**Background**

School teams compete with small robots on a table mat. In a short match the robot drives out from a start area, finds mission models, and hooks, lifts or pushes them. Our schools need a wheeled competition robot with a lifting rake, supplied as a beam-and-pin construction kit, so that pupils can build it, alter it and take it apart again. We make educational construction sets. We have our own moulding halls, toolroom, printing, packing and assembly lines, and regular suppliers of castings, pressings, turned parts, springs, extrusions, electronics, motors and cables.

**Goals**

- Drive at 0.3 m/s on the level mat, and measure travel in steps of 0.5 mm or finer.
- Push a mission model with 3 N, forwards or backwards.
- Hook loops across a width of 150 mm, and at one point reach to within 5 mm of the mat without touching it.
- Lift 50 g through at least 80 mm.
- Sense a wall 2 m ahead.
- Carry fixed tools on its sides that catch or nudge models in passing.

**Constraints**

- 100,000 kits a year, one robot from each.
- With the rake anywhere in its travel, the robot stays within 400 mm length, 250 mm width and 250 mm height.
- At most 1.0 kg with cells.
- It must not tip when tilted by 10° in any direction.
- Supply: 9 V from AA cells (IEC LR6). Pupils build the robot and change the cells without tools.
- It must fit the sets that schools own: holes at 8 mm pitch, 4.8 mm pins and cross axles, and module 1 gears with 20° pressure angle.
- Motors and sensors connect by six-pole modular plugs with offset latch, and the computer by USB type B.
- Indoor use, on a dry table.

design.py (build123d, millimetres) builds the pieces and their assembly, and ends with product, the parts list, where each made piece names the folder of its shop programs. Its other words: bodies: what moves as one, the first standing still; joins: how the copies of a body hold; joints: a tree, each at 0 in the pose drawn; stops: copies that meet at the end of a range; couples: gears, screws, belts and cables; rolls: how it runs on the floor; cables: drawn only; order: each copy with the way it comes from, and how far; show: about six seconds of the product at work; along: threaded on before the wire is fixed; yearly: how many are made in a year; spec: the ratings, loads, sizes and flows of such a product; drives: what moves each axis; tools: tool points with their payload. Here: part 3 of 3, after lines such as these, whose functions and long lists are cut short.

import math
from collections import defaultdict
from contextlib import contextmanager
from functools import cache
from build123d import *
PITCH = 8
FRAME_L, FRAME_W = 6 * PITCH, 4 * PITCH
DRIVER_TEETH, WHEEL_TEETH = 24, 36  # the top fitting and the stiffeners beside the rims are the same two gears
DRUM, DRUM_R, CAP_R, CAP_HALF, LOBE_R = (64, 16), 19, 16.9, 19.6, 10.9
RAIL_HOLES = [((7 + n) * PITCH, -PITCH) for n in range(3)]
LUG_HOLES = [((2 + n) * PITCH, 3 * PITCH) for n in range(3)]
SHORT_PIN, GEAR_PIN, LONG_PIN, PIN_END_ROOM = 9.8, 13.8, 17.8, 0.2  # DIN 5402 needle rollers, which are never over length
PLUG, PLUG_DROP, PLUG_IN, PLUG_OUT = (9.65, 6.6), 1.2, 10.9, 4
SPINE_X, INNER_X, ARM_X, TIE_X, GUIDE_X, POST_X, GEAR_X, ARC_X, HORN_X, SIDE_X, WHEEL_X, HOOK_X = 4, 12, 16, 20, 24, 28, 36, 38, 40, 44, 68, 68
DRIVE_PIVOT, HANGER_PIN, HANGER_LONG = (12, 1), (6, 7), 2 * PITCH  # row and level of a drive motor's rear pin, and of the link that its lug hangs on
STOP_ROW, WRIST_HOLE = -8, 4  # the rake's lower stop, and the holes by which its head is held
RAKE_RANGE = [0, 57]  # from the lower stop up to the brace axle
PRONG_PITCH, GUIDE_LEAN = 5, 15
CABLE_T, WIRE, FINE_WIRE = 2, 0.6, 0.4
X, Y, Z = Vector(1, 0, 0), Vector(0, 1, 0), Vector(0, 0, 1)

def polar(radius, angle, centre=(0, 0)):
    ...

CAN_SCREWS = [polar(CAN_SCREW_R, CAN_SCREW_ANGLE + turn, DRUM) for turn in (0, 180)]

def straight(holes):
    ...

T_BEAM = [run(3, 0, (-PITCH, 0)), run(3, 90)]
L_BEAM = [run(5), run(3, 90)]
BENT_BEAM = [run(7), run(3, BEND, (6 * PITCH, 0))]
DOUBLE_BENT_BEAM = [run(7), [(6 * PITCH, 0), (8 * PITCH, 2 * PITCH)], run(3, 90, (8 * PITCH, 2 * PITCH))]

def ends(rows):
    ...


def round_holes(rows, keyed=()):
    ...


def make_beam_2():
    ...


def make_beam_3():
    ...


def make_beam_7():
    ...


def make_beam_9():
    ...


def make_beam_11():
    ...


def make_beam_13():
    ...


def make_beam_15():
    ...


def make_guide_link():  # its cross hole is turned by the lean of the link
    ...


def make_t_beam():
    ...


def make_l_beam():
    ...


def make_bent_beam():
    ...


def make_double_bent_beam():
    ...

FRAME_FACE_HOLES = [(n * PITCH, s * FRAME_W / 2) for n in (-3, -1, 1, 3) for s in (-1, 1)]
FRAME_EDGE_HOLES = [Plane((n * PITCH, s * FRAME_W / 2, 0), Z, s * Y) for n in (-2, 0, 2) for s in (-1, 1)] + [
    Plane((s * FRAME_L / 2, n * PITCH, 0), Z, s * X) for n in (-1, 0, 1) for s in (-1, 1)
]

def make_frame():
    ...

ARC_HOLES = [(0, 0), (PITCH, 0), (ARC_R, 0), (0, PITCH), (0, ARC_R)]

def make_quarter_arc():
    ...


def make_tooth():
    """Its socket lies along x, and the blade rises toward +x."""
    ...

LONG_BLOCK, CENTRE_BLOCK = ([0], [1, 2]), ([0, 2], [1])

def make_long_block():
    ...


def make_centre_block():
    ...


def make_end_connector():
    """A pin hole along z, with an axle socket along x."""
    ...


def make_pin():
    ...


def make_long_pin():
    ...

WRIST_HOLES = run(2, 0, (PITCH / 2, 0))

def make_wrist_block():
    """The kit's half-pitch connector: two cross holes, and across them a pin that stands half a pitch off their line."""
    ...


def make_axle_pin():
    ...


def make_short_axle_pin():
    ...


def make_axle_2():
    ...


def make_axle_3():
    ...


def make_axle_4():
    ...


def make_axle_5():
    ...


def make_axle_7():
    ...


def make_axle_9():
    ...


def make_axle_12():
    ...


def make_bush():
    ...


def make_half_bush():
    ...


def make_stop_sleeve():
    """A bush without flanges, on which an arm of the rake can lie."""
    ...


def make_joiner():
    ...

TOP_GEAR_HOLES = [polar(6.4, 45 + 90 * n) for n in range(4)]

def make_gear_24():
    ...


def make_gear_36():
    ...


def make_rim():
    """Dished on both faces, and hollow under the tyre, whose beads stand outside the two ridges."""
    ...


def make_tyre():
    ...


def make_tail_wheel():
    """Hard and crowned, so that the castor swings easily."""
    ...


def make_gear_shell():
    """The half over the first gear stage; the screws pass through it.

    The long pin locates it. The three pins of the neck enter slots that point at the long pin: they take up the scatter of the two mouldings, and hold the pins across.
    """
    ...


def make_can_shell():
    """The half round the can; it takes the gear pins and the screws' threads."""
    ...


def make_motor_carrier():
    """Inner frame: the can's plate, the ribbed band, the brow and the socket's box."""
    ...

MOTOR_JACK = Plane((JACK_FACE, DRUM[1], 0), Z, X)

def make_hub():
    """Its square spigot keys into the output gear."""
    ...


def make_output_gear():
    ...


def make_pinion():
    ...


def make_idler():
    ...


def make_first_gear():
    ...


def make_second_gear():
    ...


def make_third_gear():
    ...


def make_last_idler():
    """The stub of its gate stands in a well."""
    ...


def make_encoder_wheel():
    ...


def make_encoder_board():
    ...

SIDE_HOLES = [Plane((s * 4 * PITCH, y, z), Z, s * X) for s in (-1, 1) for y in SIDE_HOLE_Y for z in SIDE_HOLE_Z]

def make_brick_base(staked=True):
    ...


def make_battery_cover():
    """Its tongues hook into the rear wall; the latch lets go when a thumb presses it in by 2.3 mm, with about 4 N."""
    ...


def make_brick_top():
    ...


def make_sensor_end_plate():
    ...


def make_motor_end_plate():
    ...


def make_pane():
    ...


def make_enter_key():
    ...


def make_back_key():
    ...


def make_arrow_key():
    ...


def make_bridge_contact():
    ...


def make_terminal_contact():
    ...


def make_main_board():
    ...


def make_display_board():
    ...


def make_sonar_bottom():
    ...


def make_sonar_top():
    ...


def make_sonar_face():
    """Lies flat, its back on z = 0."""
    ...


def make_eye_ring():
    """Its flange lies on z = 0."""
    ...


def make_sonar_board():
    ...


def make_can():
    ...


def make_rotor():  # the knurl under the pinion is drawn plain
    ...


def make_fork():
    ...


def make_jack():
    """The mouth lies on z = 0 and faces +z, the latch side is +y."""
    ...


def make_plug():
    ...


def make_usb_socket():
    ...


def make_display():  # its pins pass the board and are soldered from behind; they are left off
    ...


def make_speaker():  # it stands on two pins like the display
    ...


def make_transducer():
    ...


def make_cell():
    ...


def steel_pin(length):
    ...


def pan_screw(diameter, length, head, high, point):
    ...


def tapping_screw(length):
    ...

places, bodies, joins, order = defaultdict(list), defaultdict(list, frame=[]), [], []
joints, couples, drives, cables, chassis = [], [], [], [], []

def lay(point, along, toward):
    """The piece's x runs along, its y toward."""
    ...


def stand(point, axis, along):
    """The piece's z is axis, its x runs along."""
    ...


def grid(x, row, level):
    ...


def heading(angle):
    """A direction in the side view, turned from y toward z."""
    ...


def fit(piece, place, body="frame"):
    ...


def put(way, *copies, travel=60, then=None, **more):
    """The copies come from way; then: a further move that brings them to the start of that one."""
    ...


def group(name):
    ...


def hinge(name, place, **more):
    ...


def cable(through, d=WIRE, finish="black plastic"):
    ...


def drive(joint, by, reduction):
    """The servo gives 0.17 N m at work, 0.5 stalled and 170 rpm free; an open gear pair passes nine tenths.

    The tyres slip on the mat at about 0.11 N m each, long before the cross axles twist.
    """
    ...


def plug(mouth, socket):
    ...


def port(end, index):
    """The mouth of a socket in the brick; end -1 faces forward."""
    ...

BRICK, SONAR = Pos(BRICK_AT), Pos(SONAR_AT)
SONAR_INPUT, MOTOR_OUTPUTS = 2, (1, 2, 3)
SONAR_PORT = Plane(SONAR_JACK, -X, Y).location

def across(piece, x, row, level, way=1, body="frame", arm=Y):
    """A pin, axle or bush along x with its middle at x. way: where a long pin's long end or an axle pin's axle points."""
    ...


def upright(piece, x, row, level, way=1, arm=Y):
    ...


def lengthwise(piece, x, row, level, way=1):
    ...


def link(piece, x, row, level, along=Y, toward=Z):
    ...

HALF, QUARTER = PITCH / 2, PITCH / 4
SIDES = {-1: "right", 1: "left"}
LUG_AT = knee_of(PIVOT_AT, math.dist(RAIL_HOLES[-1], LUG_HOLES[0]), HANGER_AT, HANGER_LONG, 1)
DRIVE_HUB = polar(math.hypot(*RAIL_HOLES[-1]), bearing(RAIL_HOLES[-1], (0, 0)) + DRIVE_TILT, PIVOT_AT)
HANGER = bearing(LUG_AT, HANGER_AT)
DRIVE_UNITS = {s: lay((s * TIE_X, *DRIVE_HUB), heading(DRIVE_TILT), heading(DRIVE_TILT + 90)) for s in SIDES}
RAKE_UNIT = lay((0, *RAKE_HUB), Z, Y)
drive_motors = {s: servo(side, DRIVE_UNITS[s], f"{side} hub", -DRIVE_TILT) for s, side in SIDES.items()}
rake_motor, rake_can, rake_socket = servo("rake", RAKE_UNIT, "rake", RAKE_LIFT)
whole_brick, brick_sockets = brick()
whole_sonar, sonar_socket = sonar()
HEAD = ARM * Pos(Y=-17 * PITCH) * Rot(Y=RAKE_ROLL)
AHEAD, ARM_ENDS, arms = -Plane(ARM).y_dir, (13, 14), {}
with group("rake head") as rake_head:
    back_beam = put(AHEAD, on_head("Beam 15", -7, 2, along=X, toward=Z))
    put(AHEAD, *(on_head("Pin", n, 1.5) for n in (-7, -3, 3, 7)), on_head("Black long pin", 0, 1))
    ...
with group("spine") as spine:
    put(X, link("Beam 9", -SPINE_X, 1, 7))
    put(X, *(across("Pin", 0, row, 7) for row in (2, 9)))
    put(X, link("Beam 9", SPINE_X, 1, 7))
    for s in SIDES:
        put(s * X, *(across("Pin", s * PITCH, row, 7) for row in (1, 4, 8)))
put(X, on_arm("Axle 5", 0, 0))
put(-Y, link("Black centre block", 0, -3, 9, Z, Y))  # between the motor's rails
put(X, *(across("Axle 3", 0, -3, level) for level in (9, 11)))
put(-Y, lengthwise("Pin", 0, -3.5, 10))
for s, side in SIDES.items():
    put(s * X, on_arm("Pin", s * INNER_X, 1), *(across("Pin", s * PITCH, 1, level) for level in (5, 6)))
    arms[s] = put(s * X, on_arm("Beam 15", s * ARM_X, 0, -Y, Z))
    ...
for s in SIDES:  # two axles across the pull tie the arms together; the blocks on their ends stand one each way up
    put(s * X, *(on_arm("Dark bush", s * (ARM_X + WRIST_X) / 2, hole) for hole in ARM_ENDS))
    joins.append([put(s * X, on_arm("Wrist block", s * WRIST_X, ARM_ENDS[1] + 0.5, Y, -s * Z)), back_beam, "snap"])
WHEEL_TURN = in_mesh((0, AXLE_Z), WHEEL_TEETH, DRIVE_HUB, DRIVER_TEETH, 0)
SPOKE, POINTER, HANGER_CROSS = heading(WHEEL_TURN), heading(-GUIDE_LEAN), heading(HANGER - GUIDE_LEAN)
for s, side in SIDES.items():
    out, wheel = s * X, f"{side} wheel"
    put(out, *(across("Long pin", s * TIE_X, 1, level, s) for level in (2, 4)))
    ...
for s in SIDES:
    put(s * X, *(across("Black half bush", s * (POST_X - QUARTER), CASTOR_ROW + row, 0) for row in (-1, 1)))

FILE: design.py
# The sensor, on the left sill
with group("sensor") as sensor:
    put(Z, whole_sonar)
    plug(SONAR * SONAR_PORT, sonar_socket)
    put(X, *(across("Axle 4", HALF, row, 0) for row in (-7, -6)))
    put(X, link("Dark quarter arc", HALF + QUARTER, STOP_ROW, 0))  # carries the rake's lower stop
    put(-X, *(across("Dark bush", -PITCH, row, 0) for row in (-7, -6)))
put(-X, sensor, travel=13, then=-60 * Z)
put(X, *(across("Grey half bush", TIE_X - QUARTER, row, 0) for row in (-7, -6)))
put(-X, across("Black axle 2", INNER_X, STOP_ROW, 2))
rake_stop = put(X, across("Stop sleeve", ARM_X, STOP_ROW, 2))

# Gears, horns and brace
GUIDE = heading(GUIDE_LEAN)
with group("brace") as brace:
    put(Z, link("Black centre block", 0, -4, 9, Z, Y))
    put(X, across("Axle 12", 0, -4, 9), across("Axle 3", 0, -4, 11))
    for s in SIDES:
        put(s * X, fit("Guide link", stand(grid(s * GUIDE_X, -4, 9), X, GUIDE)))
put(-Y, brace)
for s, side in SIDES.items():
    out, wheel, hub = s * X, f"{side} wheel", f"{side} hub"
    put(out, fit("Red axle 4", lay((s * (TIE_X + HALF), *DRIVE_HUB), X, Y), hub))
    driver = put(out, fit("Gear 24", stand((s * GEAR_X, *DRIVE_HUB), X, Y), hub))
    driven = put(out, fit("Gear 36", stand(grid(s * GEAR_X, 0, 0), X, SPOKE), wheel))
    with group(f"{side} horn") as horn:
        put(out, link("Double-bent beam", s * HORN_X, -7, 9, Y, -Z))
        put(-out, across("Axle 3", s * (HORN_X - PITCH), 1, 5), across("Tan axle 3", s * GEAR_X, 1, 7))
        put(-out, across("Half bush", s * (GEAR_X - QUARTER), 1, 5), across("Tan half bush", s * (GEAR_X - QUARTER), 1, 7))
        put(out, across("Tan half bush", s * (SIDE_X + QUARTER), 1, 7))
    put(out, horn)
    put(out, across("Half bush", s * (SIDE_X + QUARTER), -4, 9))
    hinge(hub, stand((s * TIE_X, *DRIVE_HUB), X, Y))
    hinge(wheel, stand(grid(s * TIE_X, 0, 0), X, Y))
    couples.append({"follows": hub, "drive": wheel, "ratio": -WHEEL_TEETH / DRIVER_TEETH, "between": [driver, driven]})
    drive(wheel, drive_motors[s][1], WHEEL_TEETH / DRIVER_TEETH)
hinge("rake", RAKE_UNIT, range=RAKE_RANGE)
drive("rake", rake_can, 1)

# The side walls, whose upper frames go with the brick
upper_walls = {}
for s, side in SIDES.items():
    out, x = s * X, s * SIDE_X
    with group(f"{side} wall") as wall:
        put(Z, link("Frame", x, 9, 3))
        put(-Y, *(lengthwise("Black long pin", x, 5, level, -1) for level in (3, 4)))
        for row in (5, 4):
            put(-Y, link("Light beam 3", x, row, 3, Z, X))
        put(Z, *(upright("Pin", x, row, 5.5) for row in (7, 11)), upright("Black long pin", x, 9, 6))
        put(Z, link("Beam 7", x, 5, 6, Y, X))
        put(Z, *(upright("Pin", x, row, 6.5) for row in (5, 10)))
        put(Z, link("Frame", s * (SIDE_X - FRAME_W / 2), 6, 7, Y, X), link("Long block", x, 12, 7, -Y, Z))
        put(Z, *(upright("Pin", x, row, 7.5) for row in (7, 11)))
        with group(f"{side} hanger") as hanger:
            put(out, fit("Guide link", stand((s * GEAR_X, *LUG_AT), X, heading(HANGER))))
            put(out, across("Pin", s * (SIDE_X - HALF), *HANGER_PIN))
        put(-out, hanger, travel=PITCH + 1, then=-60 * Z)
        if s < 0:
            put(Y, lengthwise("Pin", x, 12.5, 2))
            put(Y, link("Light beam 2", x, 13, 2, -Z, X))
    put(out, wall, travel=130)
    with group(f"{side} upper wall") as upper_walls[s]:
        put(Z, link("Frame", x, 9, 10))
        put(-out, *(across("Pin", s * (SIDE_X - HALF), row, 8) for row in (6, 8)), *(across("Short axle pin", s * (SIDE_X - HALF), row, 8, -s) for row in (10, 12)))
        put(-out, link("Light beam 7", s * GEAR_X, 2, 8), link("Quarter arc", s * ARC_X, 10, 8))
        put(-out, *(across("Short axle pin", s * GEAR_X, 10, level, s) for level in (9, 10)))  # into the brick
        put(Z, upright("Axle pin", x, 7, 12.5))
        put(Z, link("Long block", x, 7, 13, -Y, X))
        put(-out, *(across("Short axle pin", s * (SIDE_X - HALF), row, level, -s) for row, level in ((5, 13), (6, 12))))
        put(-out, link("Quarter arc", s * ARC_X, 6, 13, -Y, -Z))
        if s < 0:
            put(Z, upright("Axle pin", x, 9, 12.5), upright("Axle pin", x, 11, 12.5))
            put(Z, link("Tooth", x, 9, 13, Z, Y), link("Long block", x, 11, 13, Y, X))
        else:  # the top fitting, its upper part
            put(Y, *(lengthwise("Pin", x, 12.5, level) for level in (9, 11)))
            with group("top fitting") as fitting:
                put(Y, link("Centre block", x, 11, 13, Z, X))
                put(Y, lengthwise("Red axle 4", x, 12.5, 13), lengthwise("Grey axle 7", x, 11, 15))
                put(Y, lengthwise("Dark bush", x, 12, 13), link("Black centre block", x, 12, 15, Z, X))
                put(Y, link("Beam 7", x, 13, 9, Z, X))
                put(Y, *(lengthwise("Dark bush", x, 14, level) for level in (13, 15)))
                put(-Y, lengthwise("Half bush", x, 10.25, 15), lengthwise("Axle 4", x, 11, 17))
                put(-Y, lengthwise("Dark bush", x, 11, 17))
                TOP_GEAR = stand(grid(x, 9.5, 17), Y, X)
                put(-Y, fit("Gear 24", TOP_GEAR))
                put(-Y, lengthwise("Bush", x, 8, 15), fit("Red pin", TOP_GEAR * lay((*TOP_GEAR_HOLES[0], -HALF), Z, X)))
                put(-X, across("Pin", SIDE_X - HALF, 12, 16))
                put(-X, fit("Guide link", stand(grid(GEAR_X, 12, 15), X, Z)))
                put(-X, across("Grey axle 4", GUIDE_X, 12, 15, arm=POINTER))
                put(-X, across("Half bush", POST_X + QUARTER, 12, 15, arm=POINTER))
            put(Y, fitting, travel=90)

# The side bracket and the hook, on the right
with group("side bracket") as bracket:
    x = -SIDE_X - 2 * PITCH
    put(Z, link("Black end connector", x, 12, 5, X, Y))
    put(Z, upright("Long pin", x, 12, 6, arm=X))
    put(Z, link("Black end connector", x, 12, 7, X, Y))
    put(X, across("Axle pin", -SIDE_X - HALF, 12, 5, -1), across("Black axle 2", -SIDE_X - HALF, 12, 7))
put(-X, bracket)
with group("hook") as hook:
    put(X, link("Double-bent beam", -HOOK_X, 11, 0))
    for x in (HALF - HOOK_X, -SIDE_X - HALF):
        put(X, across("Black axle 2", x, 11, 0))
        put(X, across("Light joiner", x + PITCH, 11, 0, arm=Z))
    put(X, across("Axle pin", -POST_X - HALF, 11, 0, -1), across("Axle pin", HALF - HOOK_X, 12, 0))
    put(X, across("Joiner", -SIDE_X - 3 * HALF, 12, 0))
    put(-X, *(across("Tan axle pin", -HOOK_X - HALF, row, 0, -1) for row in (13, 16)))
put(-X, hook)
with group("hook stop") as hook_stop:
    put(Y, link("End connector", -HOOK_X, 12, 1, -Y, Z))
    put(-Y, lengthwise("Tan axle 2", -HOOK_X, 10.5, 1))
    put(-Y, lengthwise("Bush", -HOOK_X, 10, 1))
    put(X, across("Axle pin", HALF - HOOK_X, 12, 1))
    put(X, across("Joiner", -SIDE_X - 3 * HALF, 12, 1))
    put(X, across("Axle pin", -SIDE_X - HALF, 12, 1, -1))
put(-X, hook_stop)

# New cells need no tool: the three rear plugs are pulled, and the brick is lifted by its two frames off four upright pins, on the slack
# of the sensor cable's loop. That plug then has room to come out too, and the cover is free. The frames pull off sideways
with group("deck") as deck:
    put(Z, whole_brick)
    for s in SIDES:
        put(s * X, upper_walls[s])
put(Z, deck, travel=130)

# The wheels, the rake's head and the plugs
tyres = {}
for s, side in SIDES.items():
    out, wheel = s * X, f"{side} wheel"
    with group(wheel) as whole_wheel:
        hub = stand(grid(s * WHEEL_X, 0, 0), X, SPOKE)
        rim = put(out, fit("Rim", hub, wheel))
        tyres[wheel] = put(out, fit("Tyre", hub, wheel))
        put(out, across("Axle 4", s * (WHEEL_X - HALF), 0, 0, body=wheel, arm=SPOKE))
        for end in (1, -1):
            put(end * out, fit("Gear 36", hub * Pos(Z=s * end * PITCH), wheel))
        put(-out, across("Light joiner", s * (SIDE_X + HALF), 0, 0, body=wheel, arm=heading(WHEEL_TURN + 90)))
    put(out, whole_wheel)
    joins.append([tyres[wheel], rim, "press"])  # it is stretched over the rim's ridges on to the seat
put(AHEAD, rake_head)

MOTOR_MOUTHS = [unit * MOTOR_JACK.location for unit in (RAKE_UNIT, DRIVE_UNITS[1], DRIVE_UNITS[-1])]
REAR_MOUTHS = [BRICK * port(1, n) for n in MOTOR_OUTPUTS]
for mouth, socket in zip(MOTOR_MOUTHS + REAR_MOUTHS, (rake_socket, drive_motors[1][2], drive_motors[-1][2], *brick_sockets[4:7])):
    plug(mouth, socket)
order += chassis
DARK, LIGHT, WHITE, BLACK = "#676a66 plastic", "#a6aaa8 plastic", "#f1f0e8 plastic", "#1c1c1c plastic"
ORANGE, TAN, YELLOW, BLUE, RED = "#f2661b plastic", "#dfc086 plastic", "#f2c318 plastic", "#3d85cf plastic", "#cc2420 plastic"
ACETAL, NYLON, FILLED_NYLON = "acetal (POM)", "PA6", "PA6-GF30"  # the last teeth of a servo bear 28 to 35 MPa at their roots when it stalls
# folder: material, and the names and colours in which it is used
MADE = {
    "beam_2": ("ABS", {"Light beam 2": LIGHT}),
    "beam_3": ("ABS", {"Light beam 3": LIGHT}),
    "beam_7": ("ABS", {"Beam 7": DARK, "Light beam 7": LIGHT}),
    **{f"beam_{n}": ("ABS", {f"Beam {n}": DARK}) for n in (9, 11, 13, 15)},
    "guide_link": ("ABS", {"Guide link": DARK}),
    "t_beam": ("ABS", {"T beam": DARK}),
    "l_beam": ("ABS", {"L beam": DARK}),
    "bent_beam": ("ABS", {"Bent beam": DARK}),
    "double_bent_beam": ("ABS", {"Double-bent beam": DARK}),
    "frame": ("ABS", {"Frame": LIGHT}),
    "quarter_arc": ("ABS", {"Quarter arc": LIGHT, "Dark quarter arc": DARK}),
    "tooth": ("ABS", {"Tooth": DARK}),
    "long_block": ("ABS", {"Long block": LIGHT}),
    "centre_block": ("ABS", {"Centre block": LIGHT, "Black centre block": BLACK}),
    "end_connector": ("ABS", {"End connector": LIGHT, "Black end connector": BLACK}),
    "wrist_block": (NYLON, {"Wrist block": DARK}),
    "pin": (NYLON, {"Pin": BLACK, "Red pin": RED, "Blue pin": BLUE}),
    "long_pin": (NYLON, {"Long pin": BLUE, "Black long pin": BLACK}),
    "axle_pin": (NYLON, {"Axle pin": BLACK, "Tan axle pin": TAN}),
    "short_axle_pin": (NYLON, {"Short axle pin": BLACK}),
    "axle_2": (ACETAL, {"Black axle 2": BLACK, "Tan axle 2": TAN}),
    "axle_3": (ACETAL, {"Axle 3": LIGHT, "Tan axle 3": TAN}),
    "axle_4": (ACETAL, {"Axle 4": BLACK, "Grey axle 4": LIGHT, "Red axle 4": RED}),
    "axle_5": (ACETAL, {"Axle 5": BLACK, "Grey axle 5": LIGHT}),
    "axle_7": (ACETAL, {"Axle 7": BLACK, "Grey axle 7": LIGHT}),
    "axle_9": (ACETAL, {"Axle 9": BLACK}),
    "axle_12": (ACETAL, {"Axle 12": BLACK}),
    "bush": (NYLON, {"Bush": LIGHT, "Dark bush": DARK}),
    "half_bush": (NYLON, {"Half bush": YELLOW, "Black half bush": BLACK, "Grey half bush": DARK, "Tan half bush": TAN}),
    "stop_sleeve": (NYLON, {"Stop sleeve": DARK}),
    "joiner": ("ABS", {"Joiner": DARK, "Light joiner": LIGHT}),
    "gear_24": (NYLON, {"Gear 24": DARK}),
    "gear_36": (ACETAL, {"Gear 36": BLACK}),
    "rim": ("ABS", {"Rim": WHITE}),
    "tyre": ("TPE", {"Tyre": "black rubber"}),
    "tail_wheel": (ACETAL, {"Tail wheel": BLACK}),
    "gear_shell": ("ABS", {"Gear shell": WHITE}),
    "can_shell": ("ABS", {"Can shell": WHITE}),
    "motor_carrier": ("ABS", {"Motor carrier": DARK}),
    "hub": ("ABS", {"Hub": ORANGE}),
    "output_gear": (ACETAL, {"Output gear": WHITE}),
    "last_idler": (FILLED_NYLON, {"Last idler": BLACK}),
    "third_gear": (FILLED_NYLON, {"Third gear": BLACK}),
    "second_gear": (FILLED_NYLON, {"Second gear": WHITE}),
    "first_gear": (ACETAL, {"First gear": WHITE}),
    "idler": (NYLON, {"Idler": BLACK}),
    "pinion": (ACETAL, {"Pinion": WHITE}),
    "encoder_wheel": (NYLON, {"Encoder wheel": BLACK}),
    "brick_base": ("ABS", {"Brick base": DARK}),
    "battery_cover": ("ABS", {"Battery cover": DARK}),
    "brick_top": ("ABS", {"Brick top": WHITE}),
    "sensor_end_plate": ("ABS", {"Sensor end plate": LIGHT}),
    "motor_end_plate": ("ABS", {"Motor end plate": LIGHT}),
    "pane": ("acrylic", {"Pane": "clear"}),
    "enter_key": ("silicone", {"Enter key": ORANGE}),
    "back_key": ("silicone", {"Back key": DARK}),
    "arrow_key": ("silicone", {"Arrow key": LIGHT}),
    "bridge_contact": ("stainless spring steel 301", {"Bridge contact": "nickel"}),
    "terminal_contact": ("stainless spring steel 301", {"Terminal contact": "nickel"}),
    "sonar_bottom": ("ABS", {"Sonar bottom": WHITE}),
    "sonar_top": ("ABS", {"Sonar top": DARK}),
    "sonar_face": ("ABS", {"Sonar face": DARK}),
    "eye_ring": ("ABS", {"Eye ring": ORANGE}),
    **{f"{name.lower()}_board": ("FR4", {f"{name} board": "green"}) for name in ("Main", "Display", "Encoder", "Sonar")},
}
CAN_MOTOR = "small brushed DC motor 30 x 19.5, 9 V, 8200 rpm, 2 A stalled, suppressed (a choke and 10 nF from each brush to the can), with thermal fuse and knurled shaft"
BOUGHT = {
    "Can motor": {"bought": CAN_MOTOR, "material": "steel", "finish": "zinc steel", "grams": 44,
                  "threads": [{"male": False, "d": 2, "pitch": 0.4, "from": [x - DRUM[0], y - DRUM[1], 0], "to": [x - DRUM[0], y - DRUM[1], -3]} for x, y in CAN_SCREWS]},
    "Rotor": {"bought": CAN_MOTOR, "material": "steel", "finish": "steel", "grams": 0.4},
    "Optical fork": {"bought": "two-channel slotted optical switch, 2 mm gap", "material": "PC", "finish": BLACK, "grams": 0.2},
    "Socket": {"bought": "modular socket 6P6C, offset latch, 2 A a contact", "material": "PBT-GF30", "finish": "#c9cbc4 plastic", "grams": 2},
    "Plug": {"bought": "modular plug 6P6C, offset latch, crimped on flat cable", "material": "PC", "finish": "#4a4a46 plastic", "grams": 1.2},
    "USB socket": {"bought": "USB type B socket", "material": "steel", "finish": "nickel", "grams": 3.5},
    "Display": {"bought": "graphic LCD 100 x 64, 3.3 V, serial, with 7 signal and 2 fixing pins for through holes", "material": "glass", "finish": "#8f9a84 plastic", "grams": 10},
    "Speaker": {"bought": "film loudspeaker 20 x 5.2, 16 ohm, 0.25 W, with pins for through holes", "material": "steel", "finish": "zinc steel", "grams": 2.5},
    "Transducer": {"bought": "ultrasonic transducer 10 mm, 40 kHz", "material": "aluminium", "finish": "aluminium", "grams": 0.8},
    "Cell": {"bought": "CELL AA", "grams": 23},
    **{name: {"bought": f"needle roller DIN 5402-3, 1.5 x {length}, length h13", "material": "steel", "finish": "steel", "grams": grams}
       for name, length, grams in (("Short gear pin", SHORT_PIN, 0.14), ("Gear pin", GEAR_PIN, 0.19), ("Long gear pin", LONG_PIN, 0.25))},
    "Motor screw": {"bought": "ISO7045 M2x4"},  # set with thread lock
    "Board screw": {"bought": "TAPPING 2.2x6.5"},
    "Shell screw": {"bought": "TAPPING 2.2x9.5"},
    "Case screw": {"bought": "TAPPING 2.2x13"},
}
FOLDER = {name: folder for folder, (_, colours) in MADE.items() for name in colours}


def sockets_of(rows, keyed=()):
    return [(Vector(p), Z, "round") for p in round_holes(rows, keyed)] + [(Vector(p), Z, "cross") for p in keyed]


def block_sockets(axles, pins):
    return [(X * n * PITCH, Z, "cross") for n in axles] + [(X * n * PITCH, Y, "round") for n in pins]


def plane_sockets(planes):
    return [(p.origin, p.z_dir, "round") for p in planes]


# A pin snaps into every round hole that it passes, and a cross axle is pressed into every cross hole.
# The middle hole on a long pin has only a bead, and lies between the two beams that the lips hold
ORIGIN = Vector()
SOCKETS = {
    **{f"beam_{n}": sockets_of(straight(n)) for n in (2, 3, 7, 9, 11, 13, 15)},
    "guide_link": sockets_of(straight(3), [(0, 0)]),
    "t_beam": sockets_of(T_BEAM),
    "l_beam": sockets_of(L_BEAM),
    "bent_beam": sockets_of(BENT_BEAM, ends(BENT_BEAM)),
    "double_bent_beam": sockets_of(DOUBLE_BENT_BEAM, ends(DOUBLE_BENT_BEAM)),
    "frame": sockets_of([FRAME_FACE_HOLES]) + plane_sockets(FRAME_EDGE_HOLES),
    "brick_base": plane_sockets(SIDE_HOLES),
    "quarter_arc": sockets_of([], ARC_HOLES),
    "long_block": block_sockets(*LONG_BLOCK),
    "centre_block": block_sockets(*CENTRE_BLOCK),
    "end_connector": [(ORIGIN, Z, "round"), (X * PITCH, X, "cross")],
    "wrist_block": sockets_of([], WRIST_HOLES),
    "joiner": [(X * HALF, X, "cross"), (-X * HALF, X, "cross")],
    **{folder: [(ORIGIN, X, "cross")] for folder in ("tooth", "bush", "half_bush", "stop_sleeve")},
    **{folder: [(ORIGIN, Z, "cross")] for folder in ("gear_36", "rim", "tail_wheel")},
    "gear_24": sockets_of([TOP_GEAR_HOLES], [(0, 0)]),
    "hub": [(Z * PITCH, Z, "cross")] + [(Vector(*polar(PITCH, 90 * n), PITCH), Z, "round") for n in range(4)],
    **{folder: [(Vector(*p, s * z), Z, "round") for holes, z in ((RAIL_HOLES, PITCH), (LUG_HOLES, HALF)) for p in holes] for folder, s in (("gear_shell", 1), ("can_shell", -1))},
}
SHANKS = {
    "pin": [(-PITCH, PITCH, "round", "snap")],
    "long_pin": [(-3 * HALF, 3 * HALF, "round", "snap")],
    "axle_pin": [(-PITCH, 0, "round", "snap"), (0, PITCH, "cross", "press")],
    "short_axle_pin": [(-PITCH, 0, "round", "snap"), (0, HALF, "cross", "press")],
    **{f"axle_{n}": [(-n * HALF, n * HALF, "cross", "press")] for n in (2, 3, 4, 5, 7, 9, 12)},
}


def copies_of(table):
    return [(f"{piece}-{n}", Plane(place), table[FOLDER[piece]]) for piece in places if FOLDER.get(piece) in table for n, place in enumerate(places[piece], 1)]


def kit_joins():
    holes = [(host, tuple(at.from_local_coords(p)), tuple(at.from_local_coords(axis) - at.origin), kind) for host, at, found in copies_of(SOCKETS) for p, axis, kind in found]
    for name, at, shanks in copies_of(SHANKS):
        middle, way = tuple(at.origin), tuple(at.x_dir)
        for host, point, axis, kind in holes:
            along = sum((p - m) * w for p, m, w in zip(point, middle, way))
            if abs(sum(a * w for a, w in zip(axis, way))) > 0.999 and math.dist(point, middle) ** 2 - along**2 < 0.05:
                yield from ((name, host, how) for start, end, shape, how in shanks if shape == kind and start < along < end)


joins += [list(join) for join in dict.fromkeys(kit_joins())]

# Electrics. Six AA cells give 9 V, and 3.3 A at 5.3 V with all three motors stalled, through a resettable fuse on the main board, which
# makes 5 V (1 A, step-down; 0.5 A of it, fused, for the encoders and the sensor) and 3.3 V (0.3 A) for the controller and the display.
# Each motor (0.55 A at work, 2 A stalled) has a 3 A H-bridge of its own, limited to 2 A, that works down to 2.7 V; its flat six-core cable
# carries both motor leads, 5 V, ground and the two encoder channels. The helper controller measures the cells' voltage.
# Rear port A: rake motor. Rear port B: right drive motor. Rear port C: left drive motor. Front port 3: ultrasonic sensor.
# The dark key on the brick stops the program, which switches the bridges off. There are no brakes.
# The cells pass a MOSFET that blocks them if they are reversed. A flat cable, 6 x 2, is drawn as three round strands
def flat_cable(first, route, last):
    """From plug to plug. Each point of the route has the way that the cable runs and the way that its width lies."""
    points = [(Vector(point), Vector(way).normalized(), Vector(wide)) for point, way, wide in route]
    start, end = (Plane(mouth * Pos(0, -PLUG_DROP, PLUG_OUT)) for mouth in (first, last))
    points.insert(0, (start.origin, start.z_dir, X * math.copysign(1, points[0][2].X)))
    points.append((end.origin, -end.z_dir, X * math.copysign(1, points[-1][2].X)))
    for strand in (-1, 0, 1):
        cable([(point + (wide - way * wide.dot(way)).normalized() * strand * CABLE_T, way) for point, way, wide in points], CABLE_T, "black rubber")


flat_cable(MOTOR_MOUTHS[0], [
    ((-3, 1, 168), (-0.45, 0, 1), (1, 0.5, 0.4)), ((-13, 4, 177.5), (-1, 0.55, 0), (0.5, 1, 0.25)), ((-20, 10, 168), (0, 0.4, -1), (-0.7, 0.7, 0.3)),
    ((-16.5, 15, 152), (0.2, 0.25, -1), -X), ((-15.6, 18.1, 134), -Z, -X), ((-15.6, 18.1, 111.5), -Z, -X),
    ((-15.6, 24.8, 104.8), Y, -X), ((-23.1, 136.8, 104.8), Y, -X), ((-23.1, 152.8, 120.8), Z, -X),  # under the brick
], REAR_MOUTHS[2])
flat_cable(MOTOR_MOUTHS[1], [((14, 163, 105), (-0.2, 0, 1), X)], REAR_MOUTHS[0])
flat_cable(MOTOR_MOUTHS[2], [((-12, 163, 105), (0.15, 0, 1), X)], REAR_MOUTHS[1])
flat_cable(BRICK * port(-1, SONAR_INPUT), [
    ((7.7, 9.2, 142.8), Z, X), ((17, 9.2, 152), X, -Z), ((35, -2, 151), (1, -0.8, -0.15), -Z), ((42, -12, 141), (-0.3, -0.25, -1), -X),
    ((34, -12, 126), (-0.25, 0.1, -1), (-1, 0.6, 0)), ((34, -8, 110), (0, 0.35, -1), Y), ((34, 0, 94), (0, 0.8, -0.7), Y + Z), ((34, 8, 88.8), (0, 1, -0.4), Z),
    ((28, 21, 84), (-1, 0.5, -0.25), Z), ((12, 21, 79), (-1, 0, -0.5), Z), ((0, 18, 58), (0, -0.2, -1), -X), ((0, 4, 40), (0, -1, -0.45), -X), ((0, -17, 34.5), (0, -1, -0.4), -X),
], SONAR * SONAR_PORT)

if __name__ == "__main__":
    beam_2_part = make_beam_2()
    beam_3_part = make_beam_3()
    beam_7_part = make_beam_7()
    beam_9_part = make_beam_9()
    beam_11_part = make_beam_11()
    beam_13_part = make_beam_13()
    beam_15_part = make_beam_15()
    guide_link_part = make_guide_link()
    t_beam_part = make_t_beam()
    l_beam_part = make_l_beam()
    bent_beam_part = make_bent_beam()
    double_bent_beam_part = make_double_bent_beam()
    frame_part = make_frame()
    quarter_arc_part = make_quarter_arc()
    tooth_part = make_tooth()
    long_block_part = make_long_block()
    centre_block_part = make_centre_block()
    end_connector_part = make_end_connector()
    wrist_block_part = make_wrist_block()
    pin_part = make_pin()
    long_pin_part = make_long_pin()
    axle_pin_part = make_axle_pin()
    short_axle_pin_part = make_short_axle_pin()
    axle_2_part = make_axle_2()
    axle_3_part = make_axle_3()
    axle_4_part = make_axle_4()
    axle_5_part = make_axle_5()
    axle_7_part = make_axle_7()
    axle_9_part = make_axle_9()
    axle_12_part = make_axle_12()
    bush_part = make_bush()
    half_bush_part = make_half_bush()
    stop_sleeve_part = make_stop_sleeve()
    joiner_part = make_joiner()
    gear_24_part = make_gear_24()
    gear_36_part = make_gear_36()
    rim_part = make_rim()
    tyre_part = make_tyre()
    tail_wheel_part = make_tail_wheel()
    gear_shell_part = make_gear_shell()
    can_shell_part = make_can_shell()
    motor_carrier_part = make_motor_carrier()
    hub_part = make_hub()
    output_gear_part = make_output_gear()
    last_idler_part = make_last_idler()
    third_gear_part = make_third_gear()
    second_gear_part = make_second_gear()
    first_gear_part = make_first_gear()
    idler_part = make_idler()
    pinion_part = make_pinion()
    encoder_wheel_part = make_encoder_wheel()
    brick_base_part = make_brick_base()
    battery_cover_part = make_battery_cover()
    brick_top_part = make_brick_top()
    sensor_end_plate_part = make_sensor_end_plate()
    motor_end_plate_part = make_motor_end_plate()
    pane_part = make_pane()
    enter_key_part = make_enter_key()
    back_key_part = make_back_key()
    arrow_key_part = make_arrow_key()
    bridge_contact_part = make_bridge_contact()
    terminal_contact_part = make_terminal_contact()
    sonar_bottom_part = make_sonar_bottom()
    sonar_top_part = make_sonar_top()
    sonar_face_part = make_sonar_face()
    eye_ring_part = make_eye_ring()
    main_board_part = make_main_board()
    display_board_part = make_display_board()
    encoder_board_part = make_encoder_board()
    sonar_board_part = make_sonar_board()
    can_motor_part = make_can()
    rotor_part = make_rotor()
    optical_fork_part = make_fork()
    socket_part = make_jack()
    plug_part = make_plug()
    usb_socket_part = make_usb_socket()
    display_part = make_display()
    speaker_part = make_speaker()
    transducer_part = make_transducer()
    cell_part = make_cell()
    short_gear_pin_part = steel_pin(SHORT_PIN)
    gear_pin_part = steel_pin(GEAR_PIN)
    long_gear_pin_part = steel_pin(LONG_PIN)
    motor_screw_part = pan_screw(2, 4, 4, 1.6, 0.3)
    board_screw_part = tapping_screw(6.5)
    shell_screw_part = tapping_screw(9.5)
    case_screw_part = tapping_screw(13)
    assembly = Compound(children=[
        *[at * beam_2_part for at in places["Light beam 2"]],  # Light beam 2
        *[at * beam_3_part for at in places["Light beam 3"]],  # Light beam 3
        *[at * beam_7_part for at in places["Beam 7"]],  # Beam 7
        *[at * beam_7_part for at in places["Light beam 7"]],  # Light beam 7
        *[at * beam_9_part for at in places["Beam 9"]],  # Beam 9
        *[at * beam_11_part for at in places["Beam 11"]],  # Beam 11
        *[at * beam_13_part for at in places["Beam 13"]],  # Beam 13
        *[at * beam_15_part for at in places["Beam 15"]],  # Beam 15
        *[at * guide_link_part for at in places["Guide link"]],  # Guide link
        *[at * t_beam_part for at in places["T beam"]],  # T beam
        *[at * l_beam_part for at in places["L beam"]],  # L beam
        *[at * bent_beam_part for at in places["Bent beam"]],  # Bent beam
        *[at * double_bent_beam_part for at in places["Double-bent beam"]],  # Double-bent beam
        *[at * frame_part for at in places["Frame"]],  # Frame
        *[at * quarter_arc_part for at in places["Quarter arc"]],  # Quarter arc
        *[at * quarter_arc_part for at in places["Dark quarter arc"]],  # Dark quarter arc
        *[at * tooth_part for at in places["Tooth"]],  # Tooth
        *[at * long_block_part for at in places["Long block"]],  # Long block
        *[at * centre_block_part for at in places["Centre block"]],  # Centre block
        *[at * centre_block_part for at in places["Black centre block"]],  # Black centre block
        *[at * end_connector_part for at in places["End connector"]],  # End connector
        *[at * end_connector_part for at in places["Black end connector"]],  # Black end connector
        *[at * wrist_block_part for at in places["Wrist block"]],  # Wrist block
        *[at * pin_part for at in places["Pin"]],  # Pin
        *[at * pin_part for at in places["Red pin"]],  # Red pin
        *[at * pin_part for at in places["Blue pin"]],  # Blue pin
        *[at * long_pin_part for at in places["Long pin"]],  # Long pin
        *[at * long_pin_part for at in places["Black long pin"]],  # Black long pin
        *[at * axle_pin_part for at in places["Axle pin"]],  # Axle pin
        *[at * axle_pin_part for at in places["Tan axle pin"]],  # Tan axle pin
        *[at * short_axle_pin_part for at in places["Short axle pin"]],  # Short axle pin
        *[at * axle_2_part for at in places["Black axle 2"]],  # Black axle 2
        *[at * axle_2_part for at in places["Tan axle 2"]],  # Tan axle 2
        *[at * axle_3_part for at in places["Axle 3"]],  # Axle 3
        *[at * axle_3_part for at in places["Tan axle 3"]],  # Tan axle 3
        *[at * axle_4_part for at in places["Axle 4"]],  # Axle 4
        *[at * axle_4_part for at in places["Grey axle 4"]],  # Grey axle 4
        *[at * axle_4_part for at in places["Red axle 4"]],  # Red axle 4
        *[at * axle_5_part for at in places["Axle 5"]],  # Axle 5
        *[at * axle_5_part for at in places["Grey axle 5"]],  # Grey axle 5
        *[at * axle_7_part for at in places["Axle 7"]],  # Axle 7
        *[at * axle_7_part for at in places["Grey axle 7"]],  # Grey axle 7
        *[at * axle_9_part for at in places["Axle 9"]],  # Axle 9
        *[at * axle_12_part for at in places["Axle 12"]],  # Axle 12
        *[at * bush_part for at in places["Bush"]],  # Bush
        *[at * bush_part for at in places["Dark bush"]],  # Dark bush
        *[at * half_bush_part for at in places["Half bush"]],  # Half bush
        *[at * half_bush_part for at in places["Black half bush"]],  # Black half bush
        *[at * half_bush_part for at in places["Grey half bush"]],  # Grey half bush
        *[at * half_bush_part for at in places["Tan half bush"]],  # Tan half bush
        *[at * stop_sleeve_part for at in places["Stop sleeve"]],  # Stop sleeve
        *[at * joiner_part for at in places["Joiner"]],  # Joiner
        *[at * joiner_part for at in places["Light joiner"]],  # Light joiner
        *[at * gear_24_part for at in places["Gear 24"]],  # Gear 24
        *[at * gear_36_part for at in places["Gear 36"]],  # Gear 36
        *[at * rim_part for at in places["Rim"]],  # Rim
        *[at * tyre_part for at in places["Tyre"]],  # Tyre
        *[at * tail_wheel_part for at in places["Tail wheel"]],  # Tail wheel
        *[at * gear_shell_part for at in places["Gear shell"]],  # Gear shell
        *[at * can_shell_part for at in places["Can shell"]],  # Can shell
        *[at * motor_carrier_part for at in places["Motor carrier"]],  # Motor carrier
        *[at * hub_part for at in places["Hub"]],  # Hub
        *[at * output_gear_part for at in places["Output gear"]],  # Output gear
        *[at * last_idler_part for at in places["Last idler"]],  # Last idler
        *[at * third_gear_part for at in places["Third gear"]],  # Third gear
        *[at * second_gear_part for at in places["Second gear"]],  # Second gear
        *[at * first_gear_part for at in places["First gear"]],  # First gear
        *[at * idler_part for at in places["Idler"]],  # Idler
        *[at * pinion_part for at in places["Pinion"]],  # Pinion
        *[at * encoder_wheel_part for at in places["Encoder wheel"]],  # Encoder wheel
        *[at * brick_base_part for at in places["Brick base"]],  # Brick base
        *[at * battery_cover_part for at in places["Battery cover"]],  # Battery cover
        *[at * brick_top_part for at in places["Brick top"]],  # Brick top
        *[at * sensor_end_plate_part for at in places["Sensor end plate"]],  # Sensor end plate
        *[at * motor_end_plate_part for at in places["Motor end plate"]],  # Motor end plate
        *[at * pane_part for at in places["Pane"]],  # Pane
        *[at * enter_key_part for at in places["Enter key"]],  # Enter key
        *[at * back_key_part for at in places["Back key"]],  # Back key
        *[at * arrow_key_part for at in places["Arrow key"]],  # Arrow key
        *[at * bridge_contact_part for at in places["Bridge contact"]],  # Bridge contact
        *[at * terminal_contact_part for at in places["Terminal contact"]],  # Terminal contact
        *[at * sonar_bottom_part for at in places["Sonar bottom"]],  # Sonar bottom
        *[at * sonar_top_part for at in places["Sonar top"]],  # Sonar top
        *[at * sonar_face_part for at in places["Sonar face"]],  # Sonar face
        *[at * eye_ring_part for at in places["Eye ring"]],  # Eye ring
        *[at * main_board_part for at in places["Main board"]],  # Main board
        *[at * display_board_part for at in places["Display board"]],  # Display board
        *[at * encoder_board_part for at in places["Encoder board"]],  # Encoder board
        *[at * sonar_board_part for at in places["Sonar board"]],  # Sonar board
        *[at * can_motor_part for at in places["Can motor"]],  # Can motor
        *[at * rotor_part for at in places["Rotor"]],  # Rotor
        *[at * optical_fork_part for at in places["Optical fork"]],  # Optical fork
        *[at * socket_part for at in places["Socket"]],  # Socket
        *[at * plug_part for at in places["Plug"]],  # Plug
        *[at * usb_socket_part for at in places["USB socket"]],  # USB socket
        *[at * display_part for at in places["Display"]],  # Display
        *[at * speaker_part for at in places["Speaker"]],  # Speaker
        *[at * transducer_part for at in places["Transducer"]],  # Transducer
        *[at * cell_part for at in places["Cell"]],  # Cell
        *[at * short_gear_pin_part for at in places["Short gear pin"]],  # Short gear pin
        *[at * gear_pin_part for at in places["Gear pin"]],  # Gear pin
        *[at * long_gear_pin_part for at in places["Long gear pin"]],  # Long gear pin
        *[at * motor_screw_part for at in places["Motor screw"]],  # Motor screw
        *[at * board_screw_part for at in places["Board screw"]],  # Board screw
        *[at * shell_screw_part for at in places["Shell screw"]],  # Shell screw
        *[at * case_screw_part for at in places["Case screw"]],  # Case screw
    ])

product = {
    "name": "Wheeled competition robot with rake",
    "yearly": 100000,  # kits; each team builds its own robot from one
    "pieces": {**{name: {"folder": folder, "material": material, "finish": finish} for folder, (material, colours) in MADE.items() for name, finish in colours.items()}, **BOUGHT},
    "bodies": dict(bodies),
    "joins": joins,
    "joints": joints,
    "stops": [{"joint": "rake", "at": RAKE_RANGE[0], "between": [arms[1], rake_stop]}],
    "couples": couples,
    "drives": drives,
    "tools": [{"on": "T beam-3", "at": list((HEAD * Pos(Z=-2 * PITCH)).position), "payload_kg": 0.05}],
    "rolls": {"along": [0, -1, 0], "wheels": [[wheel, tyre] for wheel, tyre in tyres.items()] + [["tail wheel", "Tail wheel-1"]]},
    "cables": cables,
    "order": order,
    "show": [
        {"move": {"rake": 45}, "seconds": 1},
        {"move": {"roll": 250}, "seconds": 1.6},
        {"move": {"rake": 0}, "seconds": 0.8},
        {"move": {"roll": 0}, "seconds": 1.6},
        {"move": {"rake": 30}, "seconds": 0.8},
    ],
    "spec": {"grams": 900, "volts": 9},
}
for name in ("Bridge contact", "Terminal contact"):
    product["pieces"][name]["flexible"] = True
product["pieces"]["Brick base"]["set"] = True  # its pegs are staked over the contacts
